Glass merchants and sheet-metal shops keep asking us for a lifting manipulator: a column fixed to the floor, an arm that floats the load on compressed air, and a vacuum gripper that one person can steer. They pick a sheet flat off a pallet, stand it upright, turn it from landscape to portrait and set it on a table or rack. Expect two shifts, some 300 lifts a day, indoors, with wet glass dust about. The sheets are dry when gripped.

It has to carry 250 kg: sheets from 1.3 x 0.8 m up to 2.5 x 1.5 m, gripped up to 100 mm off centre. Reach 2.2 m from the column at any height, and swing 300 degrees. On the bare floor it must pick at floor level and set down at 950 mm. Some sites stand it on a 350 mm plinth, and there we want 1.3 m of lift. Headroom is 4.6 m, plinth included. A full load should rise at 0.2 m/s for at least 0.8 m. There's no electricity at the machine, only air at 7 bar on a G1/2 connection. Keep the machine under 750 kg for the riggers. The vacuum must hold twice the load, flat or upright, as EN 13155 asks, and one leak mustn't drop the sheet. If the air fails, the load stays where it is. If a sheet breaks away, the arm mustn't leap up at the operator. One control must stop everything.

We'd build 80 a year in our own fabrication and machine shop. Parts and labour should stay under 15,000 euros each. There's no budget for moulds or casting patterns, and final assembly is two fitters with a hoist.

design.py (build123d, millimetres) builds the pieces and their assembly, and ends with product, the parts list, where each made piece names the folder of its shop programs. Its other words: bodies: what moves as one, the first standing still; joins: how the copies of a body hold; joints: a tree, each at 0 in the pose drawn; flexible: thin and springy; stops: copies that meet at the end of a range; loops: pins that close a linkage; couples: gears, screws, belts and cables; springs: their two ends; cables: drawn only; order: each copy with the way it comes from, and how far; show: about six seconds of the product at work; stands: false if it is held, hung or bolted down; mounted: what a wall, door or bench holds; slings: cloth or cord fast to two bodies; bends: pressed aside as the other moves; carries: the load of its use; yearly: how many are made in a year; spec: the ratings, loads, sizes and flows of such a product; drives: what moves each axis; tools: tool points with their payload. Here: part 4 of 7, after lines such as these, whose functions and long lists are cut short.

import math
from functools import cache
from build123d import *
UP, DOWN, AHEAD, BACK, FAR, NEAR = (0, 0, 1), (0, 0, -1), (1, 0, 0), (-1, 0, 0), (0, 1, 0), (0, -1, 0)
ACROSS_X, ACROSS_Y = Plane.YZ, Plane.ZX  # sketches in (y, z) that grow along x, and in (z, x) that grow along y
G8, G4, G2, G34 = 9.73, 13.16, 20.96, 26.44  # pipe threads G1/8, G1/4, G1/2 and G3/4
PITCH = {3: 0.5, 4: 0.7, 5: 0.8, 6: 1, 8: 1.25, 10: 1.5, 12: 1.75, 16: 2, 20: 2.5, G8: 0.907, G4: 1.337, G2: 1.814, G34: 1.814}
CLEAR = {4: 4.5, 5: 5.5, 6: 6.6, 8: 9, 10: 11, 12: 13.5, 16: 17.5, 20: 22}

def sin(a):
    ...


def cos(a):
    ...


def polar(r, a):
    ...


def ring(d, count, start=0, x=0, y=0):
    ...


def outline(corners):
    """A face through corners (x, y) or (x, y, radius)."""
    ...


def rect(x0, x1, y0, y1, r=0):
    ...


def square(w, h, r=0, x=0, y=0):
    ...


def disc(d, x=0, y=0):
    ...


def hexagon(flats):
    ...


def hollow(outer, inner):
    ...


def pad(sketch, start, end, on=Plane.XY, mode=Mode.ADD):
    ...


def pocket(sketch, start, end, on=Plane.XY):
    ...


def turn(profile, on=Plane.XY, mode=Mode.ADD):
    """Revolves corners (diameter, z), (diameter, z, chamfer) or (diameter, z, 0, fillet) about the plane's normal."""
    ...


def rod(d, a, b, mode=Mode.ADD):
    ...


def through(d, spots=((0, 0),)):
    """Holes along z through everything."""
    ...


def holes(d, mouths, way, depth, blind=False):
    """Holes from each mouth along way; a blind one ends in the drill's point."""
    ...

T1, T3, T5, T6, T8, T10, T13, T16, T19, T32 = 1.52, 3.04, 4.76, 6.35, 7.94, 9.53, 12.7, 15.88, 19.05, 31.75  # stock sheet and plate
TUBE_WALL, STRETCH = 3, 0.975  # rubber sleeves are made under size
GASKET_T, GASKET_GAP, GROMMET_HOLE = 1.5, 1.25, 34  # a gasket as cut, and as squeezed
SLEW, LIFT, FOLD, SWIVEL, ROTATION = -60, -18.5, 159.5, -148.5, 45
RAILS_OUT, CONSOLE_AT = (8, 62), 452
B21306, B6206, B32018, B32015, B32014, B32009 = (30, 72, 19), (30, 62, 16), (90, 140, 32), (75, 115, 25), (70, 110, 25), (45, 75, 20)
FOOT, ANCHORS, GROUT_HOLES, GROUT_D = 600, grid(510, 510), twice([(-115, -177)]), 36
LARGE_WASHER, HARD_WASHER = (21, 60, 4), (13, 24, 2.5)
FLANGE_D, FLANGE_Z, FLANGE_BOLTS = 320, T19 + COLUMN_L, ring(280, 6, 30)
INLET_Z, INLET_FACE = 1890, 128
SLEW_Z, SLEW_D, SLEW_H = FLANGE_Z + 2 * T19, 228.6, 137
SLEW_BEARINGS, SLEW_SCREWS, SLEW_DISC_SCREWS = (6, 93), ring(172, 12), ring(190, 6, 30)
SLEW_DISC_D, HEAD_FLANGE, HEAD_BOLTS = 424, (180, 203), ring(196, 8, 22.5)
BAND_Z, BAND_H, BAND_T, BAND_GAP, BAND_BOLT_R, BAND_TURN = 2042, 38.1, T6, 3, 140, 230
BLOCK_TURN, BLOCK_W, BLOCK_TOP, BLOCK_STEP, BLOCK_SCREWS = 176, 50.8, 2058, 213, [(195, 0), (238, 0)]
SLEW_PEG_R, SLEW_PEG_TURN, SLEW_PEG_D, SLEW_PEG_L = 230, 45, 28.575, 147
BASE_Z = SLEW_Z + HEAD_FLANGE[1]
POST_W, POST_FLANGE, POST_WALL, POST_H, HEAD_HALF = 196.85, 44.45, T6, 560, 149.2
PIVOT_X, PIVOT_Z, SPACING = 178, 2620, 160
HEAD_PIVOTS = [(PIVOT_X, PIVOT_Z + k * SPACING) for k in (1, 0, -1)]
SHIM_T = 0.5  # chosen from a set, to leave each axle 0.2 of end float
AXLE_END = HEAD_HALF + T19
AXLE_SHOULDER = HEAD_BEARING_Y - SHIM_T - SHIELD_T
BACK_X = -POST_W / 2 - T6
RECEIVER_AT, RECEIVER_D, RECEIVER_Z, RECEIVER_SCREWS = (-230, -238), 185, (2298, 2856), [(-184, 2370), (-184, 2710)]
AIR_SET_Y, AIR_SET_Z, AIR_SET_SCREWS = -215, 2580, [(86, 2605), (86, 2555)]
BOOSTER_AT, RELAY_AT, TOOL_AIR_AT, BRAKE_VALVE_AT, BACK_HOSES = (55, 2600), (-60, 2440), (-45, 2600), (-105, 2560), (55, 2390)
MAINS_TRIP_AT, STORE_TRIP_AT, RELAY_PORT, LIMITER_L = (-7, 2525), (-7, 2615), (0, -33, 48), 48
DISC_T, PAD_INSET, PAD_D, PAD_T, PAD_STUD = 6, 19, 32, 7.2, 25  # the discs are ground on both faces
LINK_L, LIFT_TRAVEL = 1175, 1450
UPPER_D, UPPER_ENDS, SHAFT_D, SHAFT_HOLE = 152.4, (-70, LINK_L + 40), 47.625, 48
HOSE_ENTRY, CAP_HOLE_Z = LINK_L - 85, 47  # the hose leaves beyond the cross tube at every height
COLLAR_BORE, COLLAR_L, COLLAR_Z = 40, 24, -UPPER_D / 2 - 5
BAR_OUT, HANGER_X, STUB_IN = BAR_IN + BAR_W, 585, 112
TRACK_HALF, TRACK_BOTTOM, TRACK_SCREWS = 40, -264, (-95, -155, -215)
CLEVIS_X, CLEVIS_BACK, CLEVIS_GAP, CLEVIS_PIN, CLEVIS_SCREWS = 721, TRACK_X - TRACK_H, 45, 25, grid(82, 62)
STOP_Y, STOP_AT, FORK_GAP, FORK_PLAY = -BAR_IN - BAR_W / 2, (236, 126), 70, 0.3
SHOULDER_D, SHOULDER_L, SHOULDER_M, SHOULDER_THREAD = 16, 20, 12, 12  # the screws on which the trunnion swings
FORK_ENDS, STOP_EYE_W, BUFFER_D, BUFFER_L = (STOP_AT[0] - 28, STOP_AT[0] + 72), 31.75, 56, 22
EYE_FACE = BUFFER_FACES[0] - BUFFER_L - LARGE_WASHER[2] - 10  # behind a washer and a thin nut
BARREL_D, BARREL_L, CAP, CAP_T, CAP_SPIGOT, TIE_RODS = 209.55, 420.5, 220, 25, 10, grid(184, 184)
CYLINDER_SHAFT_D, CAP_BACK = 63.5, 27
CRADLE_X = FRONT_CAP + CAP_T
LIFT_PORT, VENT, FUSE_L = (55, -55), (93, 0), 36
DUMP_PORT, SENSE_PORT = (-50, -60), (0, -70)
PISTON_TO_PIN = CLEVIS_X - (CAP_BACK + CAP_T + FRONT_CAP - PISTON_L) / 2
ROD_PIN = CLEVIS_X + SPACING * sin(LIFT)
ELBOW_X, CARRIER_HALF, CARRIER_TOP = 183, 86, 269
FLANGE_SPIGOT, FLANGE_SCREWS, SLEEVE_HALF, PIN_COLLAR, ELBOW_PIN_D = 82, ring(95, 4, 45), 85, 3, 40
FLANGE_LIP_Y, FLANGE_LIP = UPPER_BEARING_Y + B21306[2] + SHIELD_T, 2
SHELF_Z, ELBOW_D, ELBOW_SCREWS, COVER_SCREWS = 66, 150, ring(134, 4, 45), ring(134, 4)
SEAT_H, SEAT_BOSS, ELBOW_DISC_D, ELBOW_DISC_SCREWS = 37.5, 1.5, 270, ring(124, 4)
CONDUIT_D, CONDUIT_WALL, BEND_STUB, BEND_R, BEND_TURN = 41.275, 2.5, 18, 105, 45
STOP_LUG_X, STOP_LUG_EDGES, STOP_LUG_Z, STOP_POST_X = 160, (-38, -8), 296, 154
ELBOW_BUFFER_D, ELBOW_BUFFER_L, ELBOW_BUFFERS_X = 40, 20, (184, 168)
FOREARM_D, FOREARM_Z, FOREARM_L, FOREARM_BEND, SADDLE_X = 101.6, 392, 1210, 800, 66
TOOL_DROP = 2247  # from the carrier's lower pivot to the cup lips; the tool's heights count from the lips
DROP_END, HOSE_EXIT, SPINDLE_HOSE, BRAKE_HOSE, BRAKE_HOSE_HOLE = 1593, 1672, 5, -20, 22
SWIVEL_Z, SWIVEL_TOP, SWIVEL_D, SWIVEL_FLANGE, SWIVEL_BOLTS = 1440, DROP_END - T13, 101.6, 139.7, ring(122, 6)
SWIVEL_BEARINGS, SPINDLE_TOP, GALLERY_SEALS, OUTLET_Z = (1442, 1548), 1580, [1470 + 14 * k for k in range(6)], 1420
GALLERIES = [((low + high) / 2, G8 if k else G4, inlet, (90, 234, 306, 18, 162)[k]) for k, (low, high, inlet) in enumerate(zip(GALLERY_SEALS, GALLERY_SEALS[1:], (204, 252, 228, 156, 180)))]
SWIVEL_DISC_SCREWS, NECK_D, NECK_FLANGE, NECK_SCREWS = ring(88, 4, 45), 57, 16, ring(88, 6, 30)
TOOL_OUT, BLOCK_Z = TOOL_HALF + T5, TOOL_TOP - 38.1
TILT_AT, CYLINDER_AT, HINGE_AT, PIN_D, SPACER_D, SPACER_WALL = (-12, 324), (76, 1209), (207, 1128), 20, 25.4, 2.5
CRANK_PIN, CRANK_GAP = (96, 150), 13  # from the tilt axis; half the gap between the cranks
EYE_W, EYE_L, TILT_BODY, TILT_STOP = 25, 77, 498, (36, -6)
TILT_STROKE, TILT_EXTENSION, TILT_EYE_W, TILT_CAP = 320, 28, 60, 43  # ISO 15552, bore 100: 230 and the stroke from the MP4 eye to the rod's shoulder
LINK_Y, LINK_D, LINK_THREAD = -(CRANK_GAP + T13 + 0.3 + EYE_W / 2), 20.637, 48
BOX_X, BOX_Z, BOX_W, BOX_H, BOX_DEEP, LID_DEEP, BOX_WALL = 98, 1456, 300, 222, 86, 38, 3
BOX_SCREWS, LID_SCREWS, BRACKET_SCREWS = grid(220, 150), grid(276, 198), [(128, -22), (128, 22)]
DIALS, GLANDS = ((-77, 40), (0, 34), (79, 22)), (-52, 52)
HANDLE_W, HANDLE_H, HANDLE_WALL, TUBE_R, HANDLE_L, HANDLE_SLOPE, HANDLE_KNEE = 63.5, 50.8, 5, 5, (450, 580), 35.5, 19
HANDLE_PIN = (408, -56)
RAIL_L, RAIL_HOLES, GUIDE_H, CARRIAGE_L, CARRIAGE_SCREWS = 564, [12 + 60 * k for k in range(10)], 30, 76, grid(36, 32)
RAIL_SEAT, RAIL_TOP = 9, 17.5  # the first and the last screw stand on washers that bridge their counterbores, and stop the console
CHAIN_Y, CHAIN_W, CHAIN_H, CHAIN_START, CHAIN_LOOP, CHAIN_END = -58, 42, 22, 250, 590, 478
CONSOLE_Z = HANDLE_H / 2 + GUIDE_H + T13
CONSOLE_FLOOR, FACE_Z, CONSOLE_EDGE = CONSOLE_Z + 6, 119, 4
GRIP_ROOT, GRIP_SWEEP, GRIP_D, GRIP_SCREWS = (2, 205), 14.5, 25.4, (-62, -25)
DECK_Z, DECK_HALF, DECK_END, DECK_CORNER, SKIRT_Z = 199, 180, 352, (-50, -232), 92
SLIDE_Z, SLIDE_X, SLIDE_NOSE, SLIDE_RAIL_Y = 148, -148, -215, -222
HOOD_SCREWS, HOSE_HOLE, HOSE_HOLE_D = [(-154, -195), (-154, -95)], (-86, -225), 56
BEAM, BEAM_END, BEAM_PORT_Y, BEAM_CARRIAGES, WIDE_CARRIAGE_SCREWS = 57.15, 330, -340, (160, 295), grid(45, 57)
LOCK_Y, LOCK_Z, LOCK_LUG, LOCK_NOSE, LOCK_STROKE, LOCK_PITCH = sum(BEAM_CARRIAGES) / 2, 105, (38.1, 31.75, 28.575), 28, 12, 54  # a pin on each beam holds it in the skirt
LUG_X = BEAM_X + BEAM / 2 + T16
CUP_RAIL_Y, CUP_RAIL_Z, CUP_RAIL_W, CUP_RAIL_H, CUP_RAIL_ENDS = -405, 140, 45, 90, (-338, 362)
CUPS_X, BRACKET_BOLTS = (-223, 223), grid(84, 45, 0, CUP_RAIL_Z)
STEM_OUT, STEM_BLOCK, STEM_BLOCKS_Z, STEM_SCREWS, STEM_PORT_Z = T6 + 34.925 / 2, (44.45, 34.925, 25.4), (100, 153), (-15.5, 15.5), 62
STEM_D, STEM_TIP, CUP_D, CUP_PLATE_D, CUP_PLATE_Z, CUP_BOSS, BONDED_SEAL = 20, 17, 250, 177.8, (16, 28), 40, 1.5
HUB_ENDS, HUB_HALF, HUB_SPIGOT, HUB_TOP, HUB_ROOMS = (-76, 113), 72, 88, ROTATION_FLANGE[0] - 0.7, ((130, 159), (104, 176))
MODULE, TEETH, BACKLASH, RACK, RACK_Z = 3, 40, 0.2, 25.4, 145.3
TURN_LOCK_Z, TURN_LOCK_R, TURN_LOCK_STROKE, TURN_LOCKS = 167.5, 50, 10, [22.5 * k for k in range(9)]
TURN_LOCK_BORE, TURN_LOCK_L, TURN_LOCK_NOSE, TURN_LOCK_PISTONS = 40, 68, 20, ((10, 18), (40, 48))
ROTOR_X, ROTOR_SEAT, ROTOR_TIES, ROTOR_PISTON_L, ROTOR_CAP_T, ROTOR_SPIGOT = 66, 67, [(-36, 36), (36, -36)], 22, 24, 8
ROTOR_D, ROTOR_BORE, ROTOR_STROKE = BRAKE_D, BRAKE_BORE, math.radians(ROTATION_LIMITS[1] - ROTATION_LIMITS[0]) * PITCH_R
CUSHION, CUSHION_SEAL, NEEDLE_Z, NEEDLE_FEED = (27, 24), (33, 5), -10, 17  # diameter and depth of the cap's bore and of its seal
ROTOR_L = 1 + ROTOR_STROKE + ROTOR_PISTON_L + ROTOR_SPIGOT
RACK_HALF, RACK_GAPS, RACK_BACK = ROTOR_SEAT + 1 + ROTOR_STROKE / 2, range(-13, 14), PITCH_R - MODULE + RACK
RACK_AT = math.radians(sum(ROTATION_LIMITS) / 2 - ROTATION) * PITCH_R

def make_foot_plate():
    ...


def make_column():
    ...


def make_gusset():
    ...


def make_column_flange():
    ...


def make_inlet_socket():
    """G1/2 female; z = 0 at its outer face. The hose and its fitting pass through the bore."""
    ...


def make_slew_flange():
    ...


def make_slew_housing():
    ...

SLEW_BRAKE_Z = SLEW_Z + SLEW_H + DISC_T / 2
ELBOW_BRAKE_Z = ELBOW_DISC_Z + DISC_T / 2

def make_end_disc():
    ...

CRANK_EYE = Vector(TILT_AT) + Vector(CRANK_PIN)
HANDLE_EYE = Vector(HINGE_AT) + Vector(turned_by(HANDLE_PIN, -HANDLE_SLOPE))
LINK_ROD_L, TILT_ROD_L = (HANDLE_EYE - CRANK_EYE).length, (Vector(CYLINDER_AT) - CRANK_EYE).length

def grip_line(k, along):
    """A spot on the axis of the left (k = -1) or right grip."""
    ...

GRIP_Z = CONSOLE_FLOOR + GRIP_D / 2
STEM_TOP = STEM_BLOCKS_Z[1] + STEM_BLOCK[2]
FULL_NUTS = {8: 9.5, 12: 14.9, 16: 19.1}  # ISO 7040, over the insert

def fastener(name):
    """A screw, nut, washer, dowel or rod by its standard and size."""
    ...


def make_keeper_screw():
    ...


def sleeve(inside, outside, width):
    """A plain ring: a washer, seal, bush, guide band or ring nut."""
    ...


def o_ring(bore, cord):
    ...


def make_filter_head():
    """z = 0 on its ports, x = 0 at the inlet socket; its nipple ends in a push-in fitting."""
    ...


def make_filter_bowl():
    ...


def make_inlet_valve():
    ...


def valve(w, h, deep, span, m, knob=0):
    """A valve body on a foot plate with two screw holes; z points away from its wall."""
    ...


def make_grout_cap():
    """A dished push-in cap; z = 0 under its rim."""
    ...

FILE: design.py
def make_valve_island():
    """The tilt's regulator and bypass stand on its last station."""
    with BuildPart() as p:
        add(valve(130, 50, 48, 62, 4))
        pad(square(20, 46, 2, x=53), 48, 64)
        turn([(0, 64), (18, 64), (18, 78, 2), (0, 78)], Plane((53, -12, 0)))
    return p.part


def make_lid_screw():
    with BuildPart() as p:
        turn([(0, -28), (6, -28, 0.6), (6, 0), (15, 0), (15, 5, 1), (0, 5)])
        pocket(square(16, 1.6), 3, 5)
    return p.part


@cache
def gauge(body, bezel):
    """A panel gauge with a sunk dial, its ticks and its needle; z = 0 on the panel."""
    dial = bezel - 9
    with BuildPart() as p:
        turn([(0, -26), (body, -26), (body, 0), (bezel, 0), (bezel, 6, 1), (dial, 6), (dial, 2), (0, 2)])
        for a in range(-45, 226, 27):
            pocket(rect(dial / 2 - 5, dial / 2 - 1, -0.3, 0.3), 1.6, 2, Plane((0, 0, 0), x_dir=(*polar(1, a), 0), z_dir=UP))
        pad(outline([(-4, -1.4), (dial / 2 - 4, 0), (-4, 1.4)]), 2, 3, Plane((0, 0, 0), x_dir=(*polar(1, 205), 0), z_dir=UP))
    return p.part


def make_indicator():
    with BuildPart() as p:
        turn([(0, -28), (22, -28), (22, 0), (0, 0)])
        pad(square(38, 48, 3), 0, 1.5)
        turn([(0, 1.5), (27, 1.5), (27, 9), (20, 10), (16, 16, 2), (0, 17)])
    return p.part


def make_conduit_elbow():
    """M25 x 1.5; the thread points down and the conduit leaves along x."""
    with BuildPart() as p:
        rod(25, (0, 0, -12), (0, 0, 0))
        turn([(0, 0), (32, 0), (32, 5), (29, 5), (29, 8), (0, 8)])
        revolve(Plane.XY.offset(8) * disc(29), Axis((18, 0, 8), FAR), 90)
        turn([(0, 18), (29, 18), (29, 24), (34, 26), (34, 38), (32, 38), (32, 44), (0, 44)], Plane((0, 0, 26), z_dir=AHEAD))
    return p.part


def make_button():
    with BuildPart() as p:
        turn([(0, -17), (12, -17), (12, 0), (17, 0), (17, 2, 0.6), (13, 2), (13, 3.2, 0.8), (0, 3.2)])
    return p.part


def make_selector():
    with BuildPart() as p:
        turn([(0, -36), (22, -36), (22, 0), (30, 0), (30, 10, 1.5), (24, 10), (23, 15), (0, 15)])
        pad(outline([(-13, -3, 1), (15, -2, 1), (15, 2, 1), (-13, 3, 1)]), 15, 27)
    return p.part


def make_balance_regulator():
    """Three sunk screws hold its flange."""
    with BuildPart() as p:
        turn([(0, -40), (29, -40), (30, -14), (30, 0), (60, 0), (60, 12, 1.5), (26, 12), (26, 22), (12, 22), (12, 40), (0, 40)])
        for x, y in ring(46, 3, 60):
            pocket(hollow(disc(8.5, x, y), disc(7, x, y)), 8, 12)
            pocket(Pos(x, y) * hexagon(3), 9.5, 12)
    return p.part


def make_balance_knob():
    with BuildPart() as p:
        pad(outline([(-9, -13), (36, 0), (-9, 13)]), 22, 24)
        turn([(0, 24), (30, 24), (34, 30), (50, 32), (50, 47, 0, 2), (30, 47), (30, 49, 0.6), (0, 49)])
        for x, y in ring(56, 5):
            pocket(disc(16, x, y), 29, 48)
        pocket(hexagon(4), 46, 49)
        pocket(disc(12), 22, 40)
    return p.part


def make_grip():
    with BuildPart() as p:
        ribs = [corner for z in range(14, 120, 7) for corner in ((34, z), (32.4, z + 0.8), (34, z + 1.6))]
        turn([(STRETCH * GRIP_D, 6), (37, 6), (37, 10), (34, 11), *ribs, (34, 128, 2), (0, 128), (0, 124), (STRETCH * GRIP_D, 124)])
    return p.part


CHAIN_LOW, CHAIN_HIGH = -HANDLE_H / 2 + 4 + T3, CONSOLE_Z - 3.1


def make_console_chain():
    r = (CHAIN_HIGH - CHAIN_LOW - CHAIN_H) / 2
    middle = (CHAIN_HIGH + CHAIN_LOW) / 2

    def track(start, half):
        return outline([(middle - r - half, start[0]), (middle - r - half, CHAIN_LOOP + r + half, r + half), (middle + r + half, CHAIN_LOOP + r + half, r + half), (middle + r + half, start[1]),
                        (middle + r - half, start[1]), (middle + r - half, CHAIN_LOOP + r - half, r - half), (middle - r + half, CHAIN_LOOP + r - half, r - half), (middle - r + half, start[0])])

    with BuildPart() as p:
        pad(track((CHAIN_START, CHAIN_END), CHAIN_H / 2), -CHAIN_W / 2, CHAIN_W / 2, ACROSS_Y)
        pocket(track((CHAIN_START - 1, CHAIN_END - 1), CHAIN_H / 2 - 2.5), 4 - CHAIN_W / 2, CHAIN_W / 2 - 4, ACROSS_Y)
        opening = 8 - CHAIN_W
        for x in range(CHAIN_START + 30, CHAIN_LOOP, 22):
            pocket(square(11, -opening, x=x), CHAIN_LOW, CHAIN_LOW + CHAIN_H)
        for x in range(CHAIN_END + 30, CHAIN_LOOP, 22):
            pocket(square(11, -opening, x=x), CHAIN_HIGH - CHAIN_H, CHAIN_HIGH)
        for a in range(-72, 73, 36):
            pocket(square(11, -opening), 0, r + CHAIN_H, Plane((CHAIN_LOOP, 0, middle), x_dir=(-sin(a), 0, cos(a)), z_dir=(cos(a), 0, sin(a))))
        pocket(rect(CHAIN_START, CHAIN_START + 26, opening / 2, -opening / 2), CHAIN_LOW + 3, CHAIN_LOW + CHAIN_H)
        holes(CLEAR[4], [(CHAIN_START + 12, k, CHAIN_LOW) for k in (-9, 9)], UP, 3)
    return p.part


def make_chain_end():
    half = CHAIN_W / 2 + 0.1
    with BuildPart() as p:
        pad(rect(-12, 14, -half - 3, half + 3), -16, 0)
        pocket(rect(-12, 14, -half, half), -16, -3)
        through(CLEAR[4], [(0, k) for k in (-9, 9)])
        for k in (-9, 9):
            turn([(0, -3), (2.24 * 4, -3), (0, 1.48)], Plane((0, k, 0)), Mode.SUBTRACT)
    return p.part


# ---------------------------------------------------------------- frames


def at(point, way, x_dir=None):
    """A place whose z points along way."""
    return Plane(point, x_dir=x_dir, z_dir=way).location


def facing(frame, points, way):
    return [frame * at(point, way) for point in points]


def side(y):
    """Stands a plate up in (x, z), its thickness running from y toward the near side."""
    return Pos(0, y, 0) * Rot(90, 0, 0)


def both_sides(frame, inside, thickness):
    return [frame * side(-inside), frame * side(inside + thickness)]


def outward(frame, spots, y):
    """Places at spots (x, z), y from the middle and looking outward: first the near ones, then the far."""
    return [frame * Pos(x, k * y, z) * Rot(-90 * k, 0, 0) for k in (-1, 1) for x, z in spots]


def front(x, y=0, z=0):
    return at((x, y, z), AHEAD, FAR)


def rear(x, y=0, z=0):
    return at((x, y, z), BACK, NEAR)


def flipped(z):
    return Pos(0, 0, z) * Rot(180, 0, 0)


def back_to_back(frame, heights, size):
    """Two taper roller bearings, the lower one upside down."""
    return [frame * flipped(heights[0] + size[2]), frame * Pos(0, 0, heights[1])]


def toward(a, b):
    """At a, with z pointing to b; both are (x, z)."""
    return Pos(a.X, 0, a.Y) * Rot(0, math.degrees(math.atan2(b.X - a.X, b.Y - a.Y)), 0)


GROUND = Location()
BAND, BLOCK = Rot(0, 0, BAND_TURN) * Pos(0, 0, BAND_Z), Rot(0, 0, BLOCK_TURN) * Pos(0, 0, BLOCK_TOP)
INLET, HOUSING = Pos(INLET_FACE, 0, INLET_Z), Pos(0, 0, SLEW_Z)
HEAD = Rot(0, 0, SLEW)
PEG_ARM = HEAD * Rot(0, 0, SLEW_PEG_TURN) * Pos(0, 0, SLEW_Z + HEAD_FLANGE[0] - T16)
TANK, AIR_SET = HEAD * Pos(*RECEIVER_AT, 0), HEAD * Pos(0, AIR_SET_Y, AIR_SET_Z)
BOOSTER, RELAY, TOOL_AIR, BRAKE_VALVE, MAINS_TRIP, STORE_TRIP = (HEAD * rear(BACK_X, *place) for place in (BOOSTER_AT, RELAY_AT, TOOL_AIR_AT, BRAKE_VALVE_AT, MAINS_TRIP_AT, STORE_TRIP_AT))
UNION, LIMITER = HEAD * Pos(0, 0, BASE_Z + T19), RELAY * at(RELAY_PORT, NEAR)
FLANGE_SEATS, FLANGE_NUTS = ([Pos(x, y, 0) * face for x, y in FLANGE_BOLTS] for face in (HOUSING, flipped(FLANGE_Z)))
HOUSING_SEATS, HEAD_SEATS = [HOUSING * Pos(x, y, 0) * flipped(-T19) for x, y in SLEW_SCREWS], [UNION * Pos(x, y, 0) for x, y in HEAD_BOLTS]
HEAD_NUTS = [HEAD * HOUSING * Pos(x, y, 0) * flipped(HEAD_FLANGE[0] - T16 * (k < 2)) for k, (x, y) in enumerate(HEAD_BOLTS)]
UPPER, LOWER, BARREL = (HEAD * Pos(x, 0, z) * Rot(0, -LIFT, 0) for x, z in HEAD_PIVOTS)
HANGER, CARRIER = (LOWER * Pos(x, 0, 0) * Rot(0, LIFT, 0) for x in (HANGER_X, LINK_L))
DUMP, LANDING = (BARREL * rear(CAP_BACK, *port) for port in (DUMP_PORT, SENSE_PORT))
INNER_SHIELDS = outward(HEAD, HEAD_PIVOTS, AXLE_SHOULDER) + outward(UPPER, [(LINK_L, 0)], SLEEVE_HALF + PIN_COLLAR)
OUTER_SHIELDS = outward(HEAD, HEAD_PIVOTS, AXLE_END) + outward(LOWER, [(LINK_L, 0)], BAR_OUT) + outward(CARRIER, [(0, SPACING)], FLANGE_LIP_Y)
CLEVIS, PISTON = LOWER * Pos(0, 0, -SPACING * cos(LIFT)), BARREL * front(ROD_PIN - PISTON_TO_PIN)
STOP_ROOT = Vector(SPACING * sin(LIFT), SPACING * cos(LIFT))
STOP_REACH = (Vector(STOP_AT) - STOP_ROOT).length
STOP = LOWER * Pos(0, STOP_Y, 0) * toward(STOP_ROOT, Vector(STOP_AT)) * Rot(0, -90, 0)
FORK = LOWER * Pos(0, STOP_Y, 0)
ELBOW = CARRIER * Pos(ELBOW_X, 0, 0)
FOREARM = ELBOW * Rot(0, 0, FOLD)
CALIPERS = [HEAD * Rot(0, 0, 180) * Pos(SLEW_DISC_D / 2 - PAD_INSET, 0, SLEW_BRAKE_Z), FOREARM * Rot(0, 0, 180) * Pos(ELBOW_DISC_D / 2 - PAD_INSET, 0, ELBOW_BRAKE_Z)]
ELBOW_BUFFERS = [FOREARM * at((x, y, STOP_LUG_Z), way) for x, y, way in zip(ELBOW_BUFFERS_X, STOP_LUG_EDGES, (NEAR, FAR))]
DROP = FOREARM * Pos(FOREARM_L, 0, -TOOL_DROP)
INLETS = [DROP * Rot(0, 0, a) * at((SWIVEL_D / 2, 0, z), AHEAD, UP) for z, _, a, _ in GALLERIES]
TOOL = DROP * Rot(0, 0, SWIVEL)
OUTLETS = [TOOL * Rot(0, 0, a) * at((NECK_D / 2, 0, OUTLET_Z), AHEAD, DOWN) for *_, a in GALLERIES]
BOX = TOOL * front(BOX_X, 0, BOX_Z)
LID, VALVES = BOX * Pos(0, 0, BOX_DEEP + LID_DEEP), BOX * Pos(0, 0, BOX_WALL + T6)
CONDUITS = [TOOL * at((BOX_X + 62, y, BOX_Z - BOX_H / 2), DOWN, (*polar(1, a), 0)) for y, a in zip(GLANDS, (235, 125))]
TILT = TOOL * Pos(TILT_AT[0], 0, TILT_AT[1])
TILT_CYLINDER = TOOL * toward(CRANK_EYE, Vector(CYLINDER_AT)) * Pos(0, 0, TILT_ROD_L)
STOP_PLATE_Z = EYE_L - TILT_ROD_L
LINK = TOOL * Pos(0, LINK_Y, 0) * toward(CRANK_EYE, HANDLE_EYE)
LINK_ENDS = [LINK, LINK * flipped(LINK_ROD_L)]
HANDLE = TOOL * Pos(HINGE_AT[0], 0, HINGE_AT[1]) * Rot(0, HANDLE_SLOPE, 0)
SLOPE = HANDLE * Pos(HANDLE_L[0], 0, 0) * Rot(0, HANDLE_KNEE, 0)
CONSOLE = SLOPE * Pos(CONSOLE_AT, 0, 0)
PANEL = CONSOLE * Pos(0, 0, FACE_Z + T3)
GRIPS = [CONSOLE * Pos(*grip_line(k, 0), GRIP_Z) * Rot(0, 0, k * (90 - GRIP_SWEEP)) for k in (-1, 1)]
FRAME = TOOL * Pos(TILT_AT[0], 0, 0) * Rot(0, 0, ROTATION)
HALVES = [FRAME, FRAME * Rot(0, 0, 180)]
SLIDERS = [half * Pos(0, -out, 0) for half, out in zip(HALVES, RAILS_OUT)]
CONSOLE_RAIL, BEAM_RAILS = SLOPE * Pos(0, 0, HANDLE_H / 2), [half * at((-DECK_HALF, SLIDE_RAIL_Y, SLIDE_Z), BACK, FAR) for half in HALVES]
RAIL_STOPS = [CONSOLE_RAIL * Pos(x, 0, RAIL_TOP) for x in (RAIL_HOLES[0], RAIL_HOLES[-1])]
ROTORS = [FRAME * at((ROTOR_X, k * ROTOR_SEAT, RACK_Z), (0, k, 0), x_dir) for k, x_dir in ((-1, AHEAD), (1, UP))]
ROTOR_CAPS = [rotor * Pos(0, 0, ROTOR_L) * Rot(0, 180, 90) for rotor in ROTORS]
NEEDLES = [cap * rear(-ROTOR_D / 2, 0, NEEDLE_Z) for cap in ROTOR_CAPS]
ROTOR_PISTONS = [FRAME * at((ROTOR_X, RACK_AT + k * RACK_HALF, RACK_Z), (0, k, 0)) for k in (-1, 1)]
ROTOR_VALVES = [FRAME * at((ROTOR_X, k * (ROTOR_SEAT + ROTOR_L + ROTOR_CAP_T), RACK_Z), (0, k, 0), BACK) for k in (-1, 1)]
TURN_LOCK = FRAME * at((0, -HUB_HALF, TURN_LOCK_Z), NEAR)
BEAM_GUIDES = [slider * at((-DECK_HALF, y, SLIDE_Z), BACK, FAR) for slider in SLIDERS for y in BEAM_CARRIAGES]
LOCKS = [slider * rear(LUG_X, LOCK_Y, LOCK_Z) for slider in SLIDERS]
BRACKETS = [slider * Pos(x, CUP_RAIL_Y - CUP_RAIL_W / 2, 0) for slider in SLIDERS for x in CUPS_X]
STEMS = [bracket * Pos(0, -STEM_OUT, 0) for bracket in BRACKETS]
*PIN_ENDS, HINGE_END = outward(TOOL, [CYLINDER_AT, HINGE_AT], TOOL_OUT)
DISCS = [*PIN_ENDS, CLEVIS * at((CLEVIS_X, CLEVIS_GAP / 2 + T16, 0), FAR), TILT * at((CRANK_PIN[0], CRANK_GAP + T13, CRANK_PIN[1]), FAR),
         HANDLE * at((HANDLE_PIN[0], T19 - CRANK_GAP - T13, HANDLE_PIN[1]), FAR), *(stem * Pos(0, 0, STEM_TOP) for stem in STEMS)]
BEND_END = ELBOW * Pos(-BEND_R, 0, SHELF_Z - T3 - BEND_STUB) * Rot(0, BEND_TURN, 0) * Pos(BEND_R, 0, 0)
GROMMETS = [HEAD * rear(BACK_X, *BACK_HOSES), UPPER * rear(UPPER_ENDS[0] - T3, 0, CAP_HOLE_Z), DROP * rear(-FOREARM_D / 2, 0, HOSE_EXIT)]
LEVER_TURNS = [(265, 10), (245, 345), (190, 350), (200, 340)]

# ---------------------------------------------------------------- bill of materials

S235, S355, C45, CRMO = "mild steel S235", "structural steel S355", "steel C45", "alloy steel 42CrMo4"
ALU, INOX, GALVANISED, ACETAL = "aluminium 6061-T6", "stainless steel 304", "galvanised steel DX51D", "acetal (POM)"
VIOLET, MAGENTA, GREY, ZINC, BLACK = "#8a5cc8 paint", "#e0479a paint", "light grey paint", "zinc steel", "blackened steel"
BRIGHT, PLASTIC = "aluminium", "black plastic"

# material, finish: pieces and their counts
MADE = [
    (S235, VIOLET, {"Foot plate": 1, "Column": 1, "Gusset": 4, "Column flange": 1, "Inlet socket": 1, "Side plate": 1, "Far side plate": 1, "Upper handle": 1, "Lower handle": 1,
                    "Hinge sleeve": 1, "Hinge collar": 2, "Handle lug": 1, "Chain tray": 1, "Beam": 2, "Beam cap": 2, "Carriage plate": 2, "Lock lug": 2, "Ledge": 2, "Beam gusset": 4, "Rail plate": 2}),
    (S355, VIOLET, {"Crank": 2, "Tilt shaft": 1, "Rotation spindle": 1, "Deck": 1}),
    (S235, MAGENTA, {"Head back": 1, "Brake lug": 1, "Cover pad": 4, "Tube cap": 2, "Cross tube": 1, "Hanger": 2, "Clevis base": 1, "Clevis ear": 2}),
    (S355, MAGENTA, {"Slew flange": 1, "Head base": 1, "Head post": 2, "Post web": 2, "Head cheek": 2, "Upper tube": 1, "Hose collar": 1,
                     "Upper shaft": 1, "Upper sleeve": 1, "Side bar": 2, "Link stub": 2, "Hanger stub": 4, "End block": 2, "Link doubler": 2, "Track cheek": 2, "Track plate": 1,
                     "Cradle plate": 1, "Cradle lug": 2, "Carrier cheek": 2, "Carrier boss": 2, "Lower shelf": 1, "Upper shelf": 1, "Elbow spindle": 1, "Stop lug": 1, "Stop post": 1, "Forearm": 1, "Tail plate": 1,
                     "Forearm saddle": 1}),
    (C45, MAGENTA, {"Slew housing": 1}),
    (CRMO, MAGENTA, {"Slew spindle": 1, "Upper pin": 2, "Lower pin": 2}),
    (S235, ZINC, {"Elbow cover": 1, "Hose bend": 1, "Stop eye": 1, "Nut bar": 1, "Front cover": 1, "Bumper plate": 1, "Pin spacer": 2, "Index strip": 1, "Cup bracket": 4,
                  "End disc": 10, "Hinge disc": 1}),
    (S355, ZINC, {"Stop band": 1, "Stop arm": 1, "Peg arm": 1, "Peg plate": 1, "Fork base": 1, "Fork ear": 2, "Tilt stop plate": 1}),
    (C45, ZINC, {"Stop trunnion": 1, "Cylinder shaft": 1, "Bearing flange": 2, "Elbow housing": 1, "Crank pin": 1, "Handle pin": 1, "Link rod": 1, "Cup stem": 4}),
    (CRMO, BLACK, {"Clevis pin": 1, "Swivel spindle": 1, "Cross pin": 2, "Slew peg": 1}),
    (S355, "#57524a paint", {"Yoke plate": 2, "Yoke rib": 4, "Yoke anvil": 2}),
    (S355, GREY, {"Drop flange": 1}),
    (C45, BLACK, {"Pinion": 1, "Rack": 1, "Elbow peg": 1}),
    (C45, "chrome", {"Piston rod": 1}),
    (S235, "black paint", {"Box bracket": 1}),
    (INOX, "stainless steel", {"Swivel disc": 1, "Elbow shroud": 1}),
    ("stainless steel 420", "stainless steel", {"Slew disc": 1, "Elbow disc": 1}),
    ("phosphor bronze", "phosphor bronze", {"Rack pad": 1}),
    (ALU, BRIGHT, {"Brake barrel": 2, "Brake cap": 2, "Brake piston": 2, "Rear cap": 1, "Front cap": 1, "Barrel": 1, "Cylinder nose": 1, "Piston": 1, "Stop tube": 2, "Top block": 1, "Side lug": 2,
                   "Console plate": 1, "Faceplate": 1, "Grip bar": 2, "End spacer": 4, "Floor": 1, "Valve plate": 1, "Swivel housing": 1, "Tilt housing": 2, "Rotation hub": 1, "Nose block": 2,
                   "Stem block": 8, "Cup plate": 4, "Hub cover": 1, "Rotor barrel": 2, "Rotor piston": 2, "Rotor cap": 2}),
    (ALU, MAGENTA, {"Disc seat": 1}),
    (ALU, VIOLET, {"Spine": 1}),
    ("aluminium 6063-T6", BRIGHT, {"Cup rail": 2}),
    (GALVANISED, ZINC, {"Upper duct": 1, "Lower duct": 1, "Hose hood": 1, "Hatch": 2, "Chain anchor": 2}),
    (ACETAL, PLASTIC, {"Stop block": 1, "Console shell": 1}),
    ("PC", "clear", {"Low pane": 2, "High pane": 2}),
    ("rubber NBR", "black rubber", {"Brake gasket": 4}),
    ("steel DC01", BLACK, {"Outer shield": 10, "Inner shield": 8}),
]

# Screws of M8 and over are class 10.9, and all washers 300 HV; screws, studs and rods in tapped holes go in with thread locker, pipe threads with sealant.
# The anchors are drawn above the floor only; they go 200 deep into the concrete
STANDARD = {
    "Anchor": (4, "ROD M20x55"), "Anchor nut": (4, "ISO4032 M20"),
    "Flange bolt": (6, "ISO4017 M12x70"), "Hard washer": (40, "ISO7089 M12"), "Slew housing screw": (12, "ISO4762 M12x45"), "Slew disc screw": (6, "ISO10642 M6x20"),
    "Band bolt": (1, "ISO4762 M8x40"), "Band nut": (1, "ISO10511 M8"), "Block screw": (2, "ISO4762 M6x35"),
    "Head bolt": (6, "ISO4017 M12x65"), "Peg arm bolt": (2, "ISO4017 M12x80"), "Slew peg screw": (1, "ISO4762 M16x40"),
    "Cheek bolt": (4, "ISO4017 M16x50"), "Cheek washer": (4, "ISO7089 M16"), "Cheek dowel": (4, "ISO2338 16x30"),
    "Receiver screw": (2, "ISO4762 M10x20"), "Air set screw": (2, "ISO4762 M6x16"), "Booster screw": (11, "ISO4762 M6x10"),
    "Brake tie": (8, "ISO4762 M6x70"), "Yoke screw": (4, "ISO4762 M8x25"), "Pad nut": (2, "ISO4035 M10"), "Brake seal": (2, "ORING 74x3"), "Brake rod seal": (2, "ORING 17x2"),
    "Track screw": (3, "ISO4762 M8x25"), "Fork screw": (3, "ISO4017 M12x35"), "Stop rod": (1, "ROD M20x400"), "Eye nut": (1, "ISO4035 M20"), "Stop nut": (1, "ISO10511 M20"),
    "Tie rod": (4, "ROD M16x500"), "Tie nut": (4, "ISO10511 M16"), "Cradle screw": (4, "ISO4762 M10x25"), "Nose screw": (4, "ISO4762 M8x65"), "Cap seal": (2, "ORING 195x3"), "Cylinder screw": (3, "ISO4762 M10x55"),
    "Piston nut": (1, "ISO10511 M20"), "Tail seal": (1, "ORING 17x2"), "Clevis screw": (4, "ISO4762 M8x25"),
    "Flange screw": (8, "ISO4762 M6x20"), "Elbow top screw": (4, "ISO4762 M8x40"), "Elbow bottom screw": (4, "ISO4762 M10x30"), "Cover screw": (4, "ISO7380 M6x12"),
    "Shroud screw": (1, "ISO7380 M4x8"), "Elbow disc screw": (4, "ISO10642 M6x20"), "Peg plate screw": (4, "ISO4762 M8x30"), "Elbow peg screw": (1, "ISO10642 M12x40"),

    "Swivel bolt": (6, "ISO4762 M8x50"), "Swivel disc screw": (4, "ISO10642 M5x16"), "Gallery seal": (6, "ORING 40x3"), "Neck screw": (6, "ISO4762 M10x40"),
    "Caliper screw": (2, "ISO4762 M6x20"), "Block side screw": (6, "ISO4762 M10x20"), "Block top screw": (4, "ISO4762 M8x16"), "Spine screw": (33, "ISO7380 M5x12"), "Clip screw": (3, "ISO7380 M5x16"),
    "Hatch screw": (4, "ISO7380 M4x6"), "Lug screw": (2, "ISO4762 M6x45"),
    "Pane screw": (20, "ISO7380 M4x8"), "Front cover screw": (4, "ISO7380 M4x10"), "Bumper screw": (4, "ISO7380 M6x12"), "Bumper nut": (1, "ISO10511 M8"), "Tilt housing screw": (8, "ISO4762 M8x16"),
    "Disc screw": (10, "ISO10642 M8x20"), "Hinge bolt": (1, "ISO4017 M8x25"), "Level rod": (1, "ROD M12x170"), "Level nut": (1, "ISO4035 M12"), "Link nut": (2, "ISO4035 M20x1.5"),
    "Box screw": (4, "ISO4762 M6x14"), "Valve screw": (20, "ISO4762 M4x10"),
    "Duct screw": (4, "ISO7380 M4x6"), "Strip screw": (3, "ISO7380 M5x8"), "Rail screw": (8, "ISO4762 M5x16"), "Rail end screw": (2, "ISO4762 M5x25"),
    "Carriage screw": (4, "ISO4762 M5x14"), "Console screw": (4, "ISO4762 M6x16"), "Grip screw": (4, "ISO7380 M6x16"), "Console washer": (6, "ISO7089 M6"), "Grip washer": (4, "ISO7089 M6"),
    "Face screw": (5, "ISO7380 M4x12"), "Chain screw": (2, "ISO7380 M4x12"), "Chain nut": (2, "ISO10511 M4"), "Chain end screw": (2, "ISO10642 M4x12"),
    "Hub screw": (6, "ISO7380 M8x20"), "Hub cover screw": (4, "ISO10642 M6x16"), "Rack screw": (2, "ISO4762 M10x50"), "Rack pad nut": (1, "ISO4035 M20x1.5"),
    "Rotor seal": (2, "ORING 74x3"), "Rotor cap seal": (2, "ORING 74x3"), "Rotor tie": (4, "ROD M8x268"), "Rotor nut": (4, "ISO10511 M8"),
    "Ledge screw": (16, "ISO7380 M6x16"), "Beam rail screw": (20, "ISO4762 M6x20"), "Rail dowel": (16, "ISO2338 8x14"), "End stop": (4, "ISO4762 M10x20"),
    "Deck screw": (12, "ISO7380 M5x16"), "Corner screw": (4, "ISO7380 M5x16"), "Corner nut": (4, "ISO10511 M5"), "Floor screw": (8, "ISO7380 M5x16"), "Ejector screw": (20, "ISO4762 M4x10"), "Hood screw": (2, "ISO7380 M5x8"),
    "Guide block screw": (16, "ISO4762 M6x20"), "Rail plate screw": (8, "ISO4762 M8x20"), "Slide nut": (2, "ISO4035 M10x1.25"), "Bracket screw": (8, "ISO7380 M8x18"), "Stem screw": (16, "ISO4762 M5x40"),
}


def thread(male, d, pitch, start, end):
    return {"male": male, "d": d, "pitch": pitch, "from": list(start), "to": list(end)}


def stud(d, length, pitch=None, start=0):
    """A male thread that runs down from z = start."""
    return [thread(True, d, pitch or PITCH[d], (0, 0, start), (0, 0, start - length))]


def nut(d, pitch, height):
    return [thread(False, d, pitch, (0, 0, 0), (0, 0, height))]


def sockets(d, spots, top, depth):
    return [thread(False, d, PITCH[d], (x, y, top), (x, y, top - depth)) for x, y in spots]


STEEL, NBR, NYLON = "steel", "rubber NBR", "PA6"
ROLLER_21306, BALL_6206 = "spherical roller bearing 21306, 30 x 72 x 19, open, packed with grease", "deep groove ball bearing 6206-2RS, 30 x 62 x 16"
TAPER_90, TAPER_75, TAPER_70, TAPER_45 = (f"taper roller bearing {n}, {d} x {o} x {w}" for n, (d, o, w) in (("32018", B32018), ("32015", B32015), ("32014", B32014), ("32009", B32009)))
GUIDE_20, GUIDE_25, GUIDE_35 = "profile rail ball guide, size 20", "profile rail ball guide, size 25, 52 kN static", "profile rail roller guide, size 35, long block, 142 kN static"
TILT_RAM = f"air cylinder ISO 15552, bore 100, stroke {TILT_STROKE}, rod extended by {TILT_EXTENSION}, cushioned, with MP4 rear eye, piloted check valves and flow controls"
TURN_RAM, NIPPLE = f"locking pin tandem air cylinder, bore {TURN_LOCK_BORE}, stroke {TURN_LOCK_STROKE}, hardened 10 mm pin, spring-extended, M16 x 1.5", ("grease nipple DIN 71412 A M6", STEEL, ZINC, 3, stud(6, 5))
SLIDE_RAM, INDEX_RAM = "air cylinder ISO 6432, bore 25, stroke 350, rod extended by 120", "locking pin air cylinder, bore 16, stroke 10, spring-extended, M16 x 1.5"
LOCK_RAM, TANK_SET = "locking pin air cylinder, bore 20, stroke 12, spring-extended, M22 x 1.5", "air receiver, 12 litres, 1.6 MPa working, with drain, safety and check valves"
INLET_SET, BALANCER = "air line filter G1/2 with bowl, ball valve and push-in nipple, 1.6 MPa", "precision pressure regulator 0.01 to 0.8 MPa, panel mount, with knob"
KEEPER, LOCKNUT_45, PAD = "flanged button screw ISO 7380-2 M6x12", "self-locking bearing nut, size KM9, M45 x 1.5", "bonded brake pad 32, with M10 socket stud"
CHAIN = "drag chain 42 x 22, with end brackets"
PAD_THREAD = [thread(True, 10, 1.5, (0, 0, 0), (0, 0, PAD_STUD))]
SMALL_ELBOW = ("extended push-in elbow G1/8, 6 mm tube", "brass", ZINC, 18, stud(G8, 7))
PIPE_PLUG = ("socket plug DIN 906 R1/8", STEEL, ZINC, 3, stud(G8, 8))
WASHER_20 = ("large washer ISO 7093 M20", STEEL, ZINC, 78)
STRAIGHT_FITTING = ("brass", ZINC, 16, stud(G8, 7))
SLOT_NUT = ("T-slot nut M8 for a 10 mm slot", STEEL, ZINC, 20, [thread(False, 8, 1.25, (0, 0, -7.3), (0, 0, 2))])

# count, what is ordered, material, finish, grams, threads
BOUGHT = {
    **{name: (count, f"prevailing torque nut ISO 7040 M{m}, class 10", STEEL, ZINC, grams, nut(m, PITCH[m], FULL_NUTS[m]))
       for name, count, m, grams in (("Flange nut", 6, 12, 17), ("Head nut", 8, 12, 17), ("Cheek nut", 4, 16, 36), ("Swivel nut", 6, 8, 6))},
    "Filter head": (1, INLET_SET, ALU, "black paint", 380, [thread(True, G2, PITCH[G2], (0, 0, 0), (-10, 0, 0))]),
    "Filter bowl": (1, INLET_SET, ALU, "grey paint", 190), "Inlet valve": (1, INLET_SET, "brass", "brass", 330),
    "Slew bearing cup": (2, TAPER_90, STEEL, STEEL, 580), "Slew bearing cone": (2, TAPER_90, STEEL, STEEL, 1150),
    "Elbow bearing cup": (1, TAPER_70, STEEL, STEEL, 290), "Elbow bearing cone": (1, TAPER_70, STEEL, STEEL, 560),
    "Neck bearing cup": (1, TAPER_75, STEEL, STEEL, 300), "Neck bearing cone": (1, TAPER_75, STEEL, STEEL, 600),
    "Swivel bearing cup": (2, TAPER_45, STEEL, STEEL, 120), "Swivel bearing cone": (2, TAPER_45, STEEL, STEEL, 220),
    "Rotation bearing cup": (2, TAPER_45, STEEL, STEEL, 120), "Rotation bearing cone": (2, TAPER_45, STEEL, STEEL, 220),
    "Head bearing outer": (6, ROLLER_21306, STEEL, BLACK, 260), "Head bearing inner": (6, ROLLER_21306, STEEL, STEEL, 90),
    "Lower bearing outer": (2, ROLLER_21306, STEEL, BLACK, 260), "Lower bearing inner": (2, ROLLER_21306, STEEL, STEEL, 90),
    "Upper bearing outer": (2, ROLLER_21306, STEEL, BLACK, 260), "Upper bearing inner": (2, ROLLER_21306, STEEL, STEEL, 90),
    "Hanger bearing outer": (4, BALL_6206, STEEL, BLACK, 145), "Hanger bearing inner": (4, BALL_6206, STEEL, STEEL, 55),
    "Tilt bearing outer": (2, BALL_6206, STEEL, BLACK, 145), "Tilt bearing inner": (2, BALL_6206, STEEL, STEEL, 55),
    "Slew locknut": (1, "self-locking bearing nut, size KM18, M90 x 2", STEEL, STEEL, 560, nut(90, 2, 16)), "Elbow locknut": (1, "self-locking bearing nut, size KM14, M70 x 2", STEEL, STEEL, 240, nut(70, 2, 12)),
    "Swivel locknut": (1, LOCKNUT_45, STEEL, STEEL, 120, nut(45, 1.5, 10)), "Rotation locknut": (1, LOCKNUT_45, STEEL, STEEL, 120, nut(45, 1.5, 10)),
    "Slew seal": (1, "shaft lip seal 110 x 140 x 12", NBR, "black rubber", 110), "Elbow seal": (1, "shaft lip seal 90 x 115 x 10", NBR, "black rubber", 70),
    "Rotation seal": (1, "shaft lip seal 55 x 75 x 7", NBR, "black rubber", 25), "Slew nipple": (1, *NIPPLE), "Elbow nipple": (1, *NIPPLE),
    "Anchor washer": (4, *WASHER_20), "Stop washer": (2, "large washer ISO 7093 M20, 300 HV", *WASHER_20[1:]), "Hinge washer": (1, "large washer ISO 7093 M8", STEEL, ZINC, 6),
    "Grout cap": (2, f"dished push-in cap for a {GROUT_D} mm hole", "TPU", "#a8a49a plastic", 8),
    "Shim": (8, f"shim ring DIN 988 30 x 42, to suit, {SHIM_T} nominal", STEEL, STEEL, 3), "Circlip": (4, "circlip DIN 471 30 x 1.5", "spring steel", BLACK, 3),
    "Hinge bush": (2, "flanged dry bush 20 x 23 x 21.5, bronze with PTFE", "phosphor bronze", "brass", 20),
    "Hose clip": (3, "rubber-lined P-clip DIN 3016, 22 x 12", STEEL, ZINC, 11), "Elbow buffer": (2, "polyurethane buffer 40 x 20 with M8 stud, 90 Shore A", "TPU", "black rubber", 48, stud(8, 13)),
    "Head keeper": (24, KEEPER, STEEL, ZINC, 5, stud(6, 12)), "Link keeper": (8, KEEPER, STEEL, ZINC, 5, stud(6, 12)),
    "Receiver": (1, TANK_SET, STEEL, MAGENTA, 7200,
                 [*sockets(G2, [(0, 0)], RECEIVER_Z[1] + 10, 16), *(thread(False, 10, 1.5, (BACK_X - RECEIVER_AT[0], y - RECEIVER_AT[1], z), (BACK_X - RECEIVER_AT[0] - 20, y - RECEIVER_AT[1], z)) for y, z in RECEIVER_SCREWS)]),
    "Check valve": (1, TANK_SET, ALU, BRIGHT, 240),
    "Receiver elbow": (1, "push-in elbow G1/2, 12 mm tube", "brass", ZINC, 60, stud(G2, 7)),
    "Swivel elbow": (2, "push-in elbow G1/4, 12 mm tube", "brass", ZINC, 35, stud(G4, 7)),
    "Brake elbow": (4, *SMALL_ELBOW), "Pilot elbow": (8, *SMALL_ELBOW),
    "Cup fitting": (4, "push-in fitting G1/8, 10 mm tube", *STRAIGHT_FITTING), "Beam fitting": (2, "push-in fitting G1/8 with a 2.5 mm orifice, 10 mm tube", *STRAIGHT_FITTING),
    "Air set": (1, "filter-regulator with lockable shut-off valve, G3/8, 1 MPa", ALU, GREY, 820),
    "Booster": (1, "air pressure booster 3:1, G3/8, regulated to 1.6 MPa, 400 l/min", ALU, GREY, 3900),
    "Relay valve": (1, "pilot-operated precision relay valve G1/2, ratio 1:2, 1.6 MPa", ALU, GREY, 650, [thread(False, G2, PITCH[G2], RELAY_PORT, Vector(RELAY_PORT) + Vector(FAR) * 14)]),
    "Flow limiter": (1, "two-way pressure-compensated flow limiter G1/2, 1000 l/min, 1.6 MPa", ALU, BRIGHT, 110, stud(G2, 12)),
    "Supply union": (1, "flanged rotary union for air, 12 mm tube, 1 MPa", ALU, BRIGHT, 300),
    "Pressure valve": (4, "adjustable pressure-sensing 3/2 valve G1/8, 1.6 MPa, open above its setting", ALU, GREY, 85),
    "Dump valve": (1, "air-piloted 2/2 poppet valve G3/4, shut at rest, 40 l/s bar, with 0.6 MPa minimum pressure valve and silencer, 1.6 MPa", ALU, BLACK, 420, stud(G34, 14)),
    "Landing valve": (1, "pressure-sensing 3/2 valve G1/8, 1.6 MPa, open under 0.74 MPa", "brass", BLACK, 110, stud(G8, 7)),
    "Tool regulator": (1, "pressure regulator G1/4, 1.6 MPa in, set to 1 MPa", ALU, GREY, 280),
    "Brake valve": (1, "air-piloted 5/2 valve G1/8, spring return, 1 MPa", ALU, GREY, 150),
    "Brake spring": (2, "four disc springs DIN 2093 C 63 in series, 16.6 free, 3.5 kN at 12.2", "spring steel", BLACK, 134),
    "Blocking valve": (1, "pilot-operated blocking valve G1/2, shut at rest, 1.6 MPa", "brass", BLACK, 210, stud(G2, 12)),
    "Flow fuse": (1, "hose burst valve G1/2, 1.6 MPa, shuts at 1500 l/min", ALU, BRIGHT, 60, stud(G2, 12) + sockets(G2, [(0, 0)], FUSE_L, 14)),
    "Silencer": (1, "sintered silencer G1/8", "brass", "brass", 14, stud(G8, 7)),
    "Moving pad": (2, PAD, STEEL, BLACK, 40, PAD_THREAD), "Fixed pad": (2, PAD, STEEL, BLACK, 40, PAD_THREAD),
    "Track rail": (1, GUIDE_35, STEEL, STEEL, 1250, sockets(8, [(-z, 0) for z in TRACK_SCREWS], 17, 17)), "Track carriage": (1, GUIDE_35, STEEL, STEEL, 2300),
    "Ball rail": (1, GUIDE_20, STEEL, STEEL, 1250), "Beam rail": (2, GUIDE_25, STEEL, STEEL, 1650), "Beam carriage": (4, GUIDE_25, STEEL, STEEL, 620),
    "Console carriage": (1, GUIDE_20, STEEL, STEEL, 300, sockets(5, CARRIAGE_SCREWS, GUIDE_H, 8)),
    "Shoulder screw": (2, "low head shoulder screw 16 x 20, M12, class 10.9", STEEL, ZINC, 57, stud(SHOULDER_M, SHOULDER_THREAD, start=-SHOULDER_L)),
    "Stop buffer": (2, "polyurethane spring 56 x 22, bore 20, 90 Shore A", "TPU", "#e08a28 plastic", 55),
    "Rod bush": (1, "plain bush 1 3/4 x 2 x 1 7/8 inch", "phosphor bronze", "brass", 170), "Piston seal": (1, "pneumatic piston seal, bore 200", NBR, "black rubber", 22),
    "Guide band": (2, "split piston guide band 200 x 12 x 1.5", "PTFE", PLASTIC, 24),
    "Rod gaiter": (1, "tapered rod gaiter of coated fabric, 159 to 44, 60 closed and 300 open", "fabric", "black rubber", 90), "Gaiter clip": (1, "worm drive hose clip 150 to 170, 9 wide", INOX, "stainless steel", 40),
    **{name: (count, f"push-in rubber grommet for a {d} mm hole", NBR, "black rubber", d // 8)
       for name, count, d in (("Grommet", 3, GROMMET_HOLE), ("Link grommet", 1, COLLAR_BORE), ("Brake grommet", 1, BRAKE_HOSE_HOLE), ("Deck grommet", 1, HOSE_HOLE_D))},
    "Conduit bush": (1, "push-in rubber end bush for a 36 mm conduit bore", NBR, "black rubber", 4),
    "Bore plug": (5, *PIPE_PLUG), "Cup plug": (8, *PIPE_PLUG),
    "Stem seal": (4, "bonded sealing washer M16, 16.7 x 24 x 1.5", STEEL, ZINC, 2),
    "Tool caliper": (1, "spring-applied, air-released lever caliper brake for a 5 mm disc", STEEL, ZINC, 950),
    "Bumper": (1, "rubber buffer 40 x 36 with M8 stud", "rubber", "black rubber", 75, stud(8, 20)),
    "Tilt barrel": (1, TILT_RAM, ALU, BRIGHT, 6000),
    "Tilt rod": (1, TILT_RAM, STEEL, "chrome", 2300, stud(20, 40, 1.5, STOP_PLATE_Z + T16)),
    "Rod end": (3, "rod end ISO 8139, 20, M20 x 1.5 female", STEEL, ZINC, 380, [thread(False, 20, 1.5, (0, 0, EYE_L), (0, 0, EYE_L - 33))]),
    "Valve box": (1, "plastic enclosure 300 x 222 x 124, drilled", "ABS", "#d6d6cc plastic", 750, sockets(6, LID_SCREWS, BOX_DEEP, 18)),
    "Box lid": (1, "lid of the plastic enclosure 300 x 222, drilled", "ABS", "#d6d6cc plastic", 380),
    "Lid screw": (4, "enclosure lid screw M6 x 28", NYLON, "grey plastic", 3, stud(6, 28)),
    "Pilot regulator": (2, "miniature precision regulator M5, 0.8 MPa", ALU, GREY, 110), "Selector valve": (1, "double-piloted memory valve G1/8, two 3/2 ways, reset dominant", ALU, GREY, 70),
    "Logic block": (1, "pneumatic logic elements on one base: a 5/2 memory valve, a pulse valve set to 0.2 s, and two AND valves", ALU, GREY, 220),
    "Vacuum alarm": (1, "pneumatic NOT valve with whistle, 90 dB", ALU, GREY, 80),
    "Control regulator": (1, "miniature pressure regulator G1/8, set to 0.6 MPa", ALU, GREY, 130),
    "Release timer": (1, "pneumatic time delay valve, 0.5 to 30 s", ALU, GREY, 120), "Valve island": (1, "manifold of six air-piloted 5/3 valves G1/8; the tilt's has a sandwich regulator, set to 0.25 MPa, and a sensing bypass", ALU, GREY, 950),
    "Pressure gauge": (1, "panel pressure gauge 50, 0 to 1 MPa", "ABS", "grey plastic", 70, stud(40, 16, 1.5)), "Vacuum gauge": (1, "panel vacuum gauge 42, -100 to 0 kPa", "ABS", PLASTIC, 55, stud(34, 16, 1.5)),
    "Balance indicator": (1, "pneumatic panel indicator 22", "ABS", "grey plastic", 35, stud(22, 16, 1)),
    "Pressure gauge nut": (1, "panel nut M40 x 1.5", NYLON, PLASTIC, 4, nut(40, 1.5, 5)), "Vacuum gauge nut": (1, "panel nut M34 x 1.5", NYLON, PLASTIC, 3, nut(34, 1.5, 5)),
    "Panel nut": (3, "panel nut M22 x 1", NYLON, PLASTIC, 2, nut(22, 1, 5)), "Button nut": (8, "panel nut M12 x 0.75", "brass", ZINC, 2, nut(12, 0.75, 3)),
    "Regulator nut": (1, "panel nut M30 x 1.5", NYLON, PLASTIC, 3, nut(30, 1.5, 6)), "Conduit nut": (2, "conduit locknut M25 x 1.5", NYLON, PLASTIC, 3, nut(25, 1.5, 6)),
    "Conduit elbow": (2, "conduit elbow M25 x 1.5", NYLON, PLASTIC, 40, stud(25, 12, 1.5)),
    "Console chain": (1, CHAIN, NYLON, PLASTIC, 250), "Chain end": (1, CHAIN, NYLON, PLASTIC, 10),
    "Index barrel": (1, INDEX_RAM, STEEL, ZINC, 60, stud(16, T13, 1.5)), "Index pin": (1, INDEX_RAM, STEEL, STEEL, 38),
    "Grip": (2, "ribbed rubber grip for a 25.4 bar", "rubber", "black rubber", 60),
    "Button": (8, "push button 3/2 air valve, 12 mm panel hole", "brass", PLASTIC, 14, stud(12, 12, 0.75)), "Selector": (2, "selector 3/2 air valve, 22 mm panel hole", "ABS", PLASTIC, 45, stud(22, 14, 1)),
    "Balance regulator": (1, BALANCER, ALU, BRIGHT, 190, stud(30, 14, 1.5)), "Balance knob": (1, BALANCER, NYLON, PLASTIC, 45),
    "Key": (2, "parallel key DIN 6885 A 10 x 8 x 45", STEEL, STEEL, 27),
    "Rotor band": (2, "split piston guide band 79.4 x 8 x 1.5", "PTFE", PLASTIC, 6), "Rack screw seal": (2, "bonded sealing washer M10, 10.7 x 16 x 1.5", STEEL, ZINC, 1),
    "Rotor valve": (2, "pilot-operated check valve with flow control, banjo G1/8, 6 mm tube", "brass", ZINC, 45, stud(G8, 7)),
    "Cushion seal": (2, "cased cushioning seal 25 x 33 x 5, open to the return flow", NBR, "black rubber", 4), "Cushion needle": (2, "sealed cushion needle M8", "brass", "brass", 5, stud(8, 13)),
    "Turn lock barrel": (1, TURN_RAM, STEEL, ZINC, 330, stud(16, TURN_LOCK_NOSE, 1.5)), "Turn lock pin": (1, TURN_RAM, STEEL, STEEL, 95),
    "Ejector": (2, "air-saving multistage vacuum ejector with filter, check valve and air-piloted blow-off valve, 120 l/min, -85 kPa", ALU, GREY, 330),
    "Vacuum switch": (4, "adjustable vacuum-actuated 3/2 air valve, -15 to -95 kPa, open or shut at rest by its ports", ALU, GREY, 60), "Shuttle valve": (2, "shuttle valve for air and vacuum, 4 mm tube", ALU, GREY, 25),
    "Slide barrel": (2, SLIDE_RAM, INOX, "stainless steel", 400, [thread(True, 22, 1.5, (0, 0, 0), (0, -20, 0))]),
    "Slide rod": (2, SLIDE_RAM, STEEL, "chrome", 330, [thread(True, 10, 1.25, (0, 0, 0), (0, 22, 0))]),
    "Nose nut": (2, "cylinder mounting nut M22 x 1.5", STEEL, ZINC, 15, nut(22, 1.5, 6)),
    "Lock barrel": (2, LOCK_RAM, STEEL, ZINC, 160, stud(22, LOCK_NOSE, 1.5)), "Lock pin": (2, LOCK_RAM, STEEL, STEEL, 58),
    "Rail slot nut": (8, *SLOT_NUT), "Bracket slot nut": (16, *SLOT_NUT),
    "Clamp lever": (8, "adjustable clamp lever M8 x 18", "zinc", "black paint", 75, stud(8, 18)),
    "Cup lip": (4, "double-lip vacuum cup seal 250, grooved for a 190.5 x 6 rim", NBR, "#c9d0d6 plastic", 340),
}

# Threads that no screw shows
PLANNED = {
    "Rear cap": sockets(16, TIE_RODS, 0, CAP_T),
    "Tilt stop plate": sockets(12, [(math.hypot(*TILT_STOP), 0)], T16, T16),
    "Stop eye": [thread(False, 20, 2.5, (EYE_FACE, 0, STOP_EYE_W / 2), (EYE_FACE - 36, 0, STOP_EYE_W / 2))],
    "Cup stem": [thread(True, 16, 1.5, (0, 0, STEM_TIP), (0, 0, CUP_BOSS - 3))],
    "Cup plate": [thread(False, 16, 1.5, (0, 0, CUP_PLATE_Z[0]), (0, 0, CUP_BOSS - BONDED_SEAL))],
    "Rotation hub": [thread(False, 20, 1.5, (HUB_ENDS[1], 0, RACK_Z), (ROTOR_X + 22, 0, RACK_Z))],
    "Rack pad": [thread(True, 20, 1.5, (0, 0, 0), (0, 0, 49))],
}

COUNTS = {**{name: count for *_, names in MADE for name, count in names.items()}, **{name: row[0] for name, row in (STANDARD | BOUGHT).items()}}


def screw(name):
    standard, size = STANDARD[name][1].split()
    return o_ring(*map(float, size.split("x"))) if standard == "ORING" else fastener(STANDARD[name][1])


if __name__ == "__main__":
    keeper, end_disc = make_keeper_screw(), make_end_disc()
    cheek_face, cap_face, washer = HEAD_HALF + T19, CRADLE_X + T13, Pos(0, 0, HARD_WASHER[2])
    assembly = Compound(children=[
        GROUND * make_foot_plate(),  # Foot plate-1
        Pos(0, 0, T19) * make_column(),  # Column-1
        *[Rot(0, 0, 45 + 90 * k) * Pos(0, 0, T19) * side(T10 / 2) * make_gusset() for k in range(4)],  # Gusset
        Pos(0, 0, FLANGE_Z) * make_column_flange(),  # Column flange-1
        INLET * front(0) * make_inlet_socket(),  # Inlet socket-1
        INLET * make_filter_head(),  # Filter head-1
        INLET * make_filter_bowl(),  # Filter bowl-1
        INLET * make_inlet_valve(),  # Inlet valve-1
        *[Pos(x, y, 55) * screw("Anchor") for x, y in ANCHORS],  # Anchor
        *[Pos(x, y, T19) * sleeve(*LARGE_WASHER) for x, y in ANCHORS],  # Anchor washer
        *[Pos(x, y, T19 + LARGE_WASHER[2]) * screw("Anchor nut") for x, y in ANCHORS],  # Anchor nut
        *[Pos(x, y, T19) * make_grout_cap() for x, y in GROUT_HOLES],  # Grout cap
        Pos(0, 0, FLANGE_Z + T19) * make_slew_flange(),  # Slew flange-1
        *[place * screw("Hard washer") for place in FLANGE_SEATS + FLANGE_NUTS + HOUSING_SEATS + HEAD_SEATS + HEAD_NUTS],  # Hard washer
        *[place * washer * screw("Flange bolt") for place in FLANGE_SEATS],  # Flange bolt
        *[place * washer * fastener("ISO7040 M12") for place in FLANGE_NUTS],  # Flange nut
        HOUSING * make_slew_housing(),  # Slew housing-1
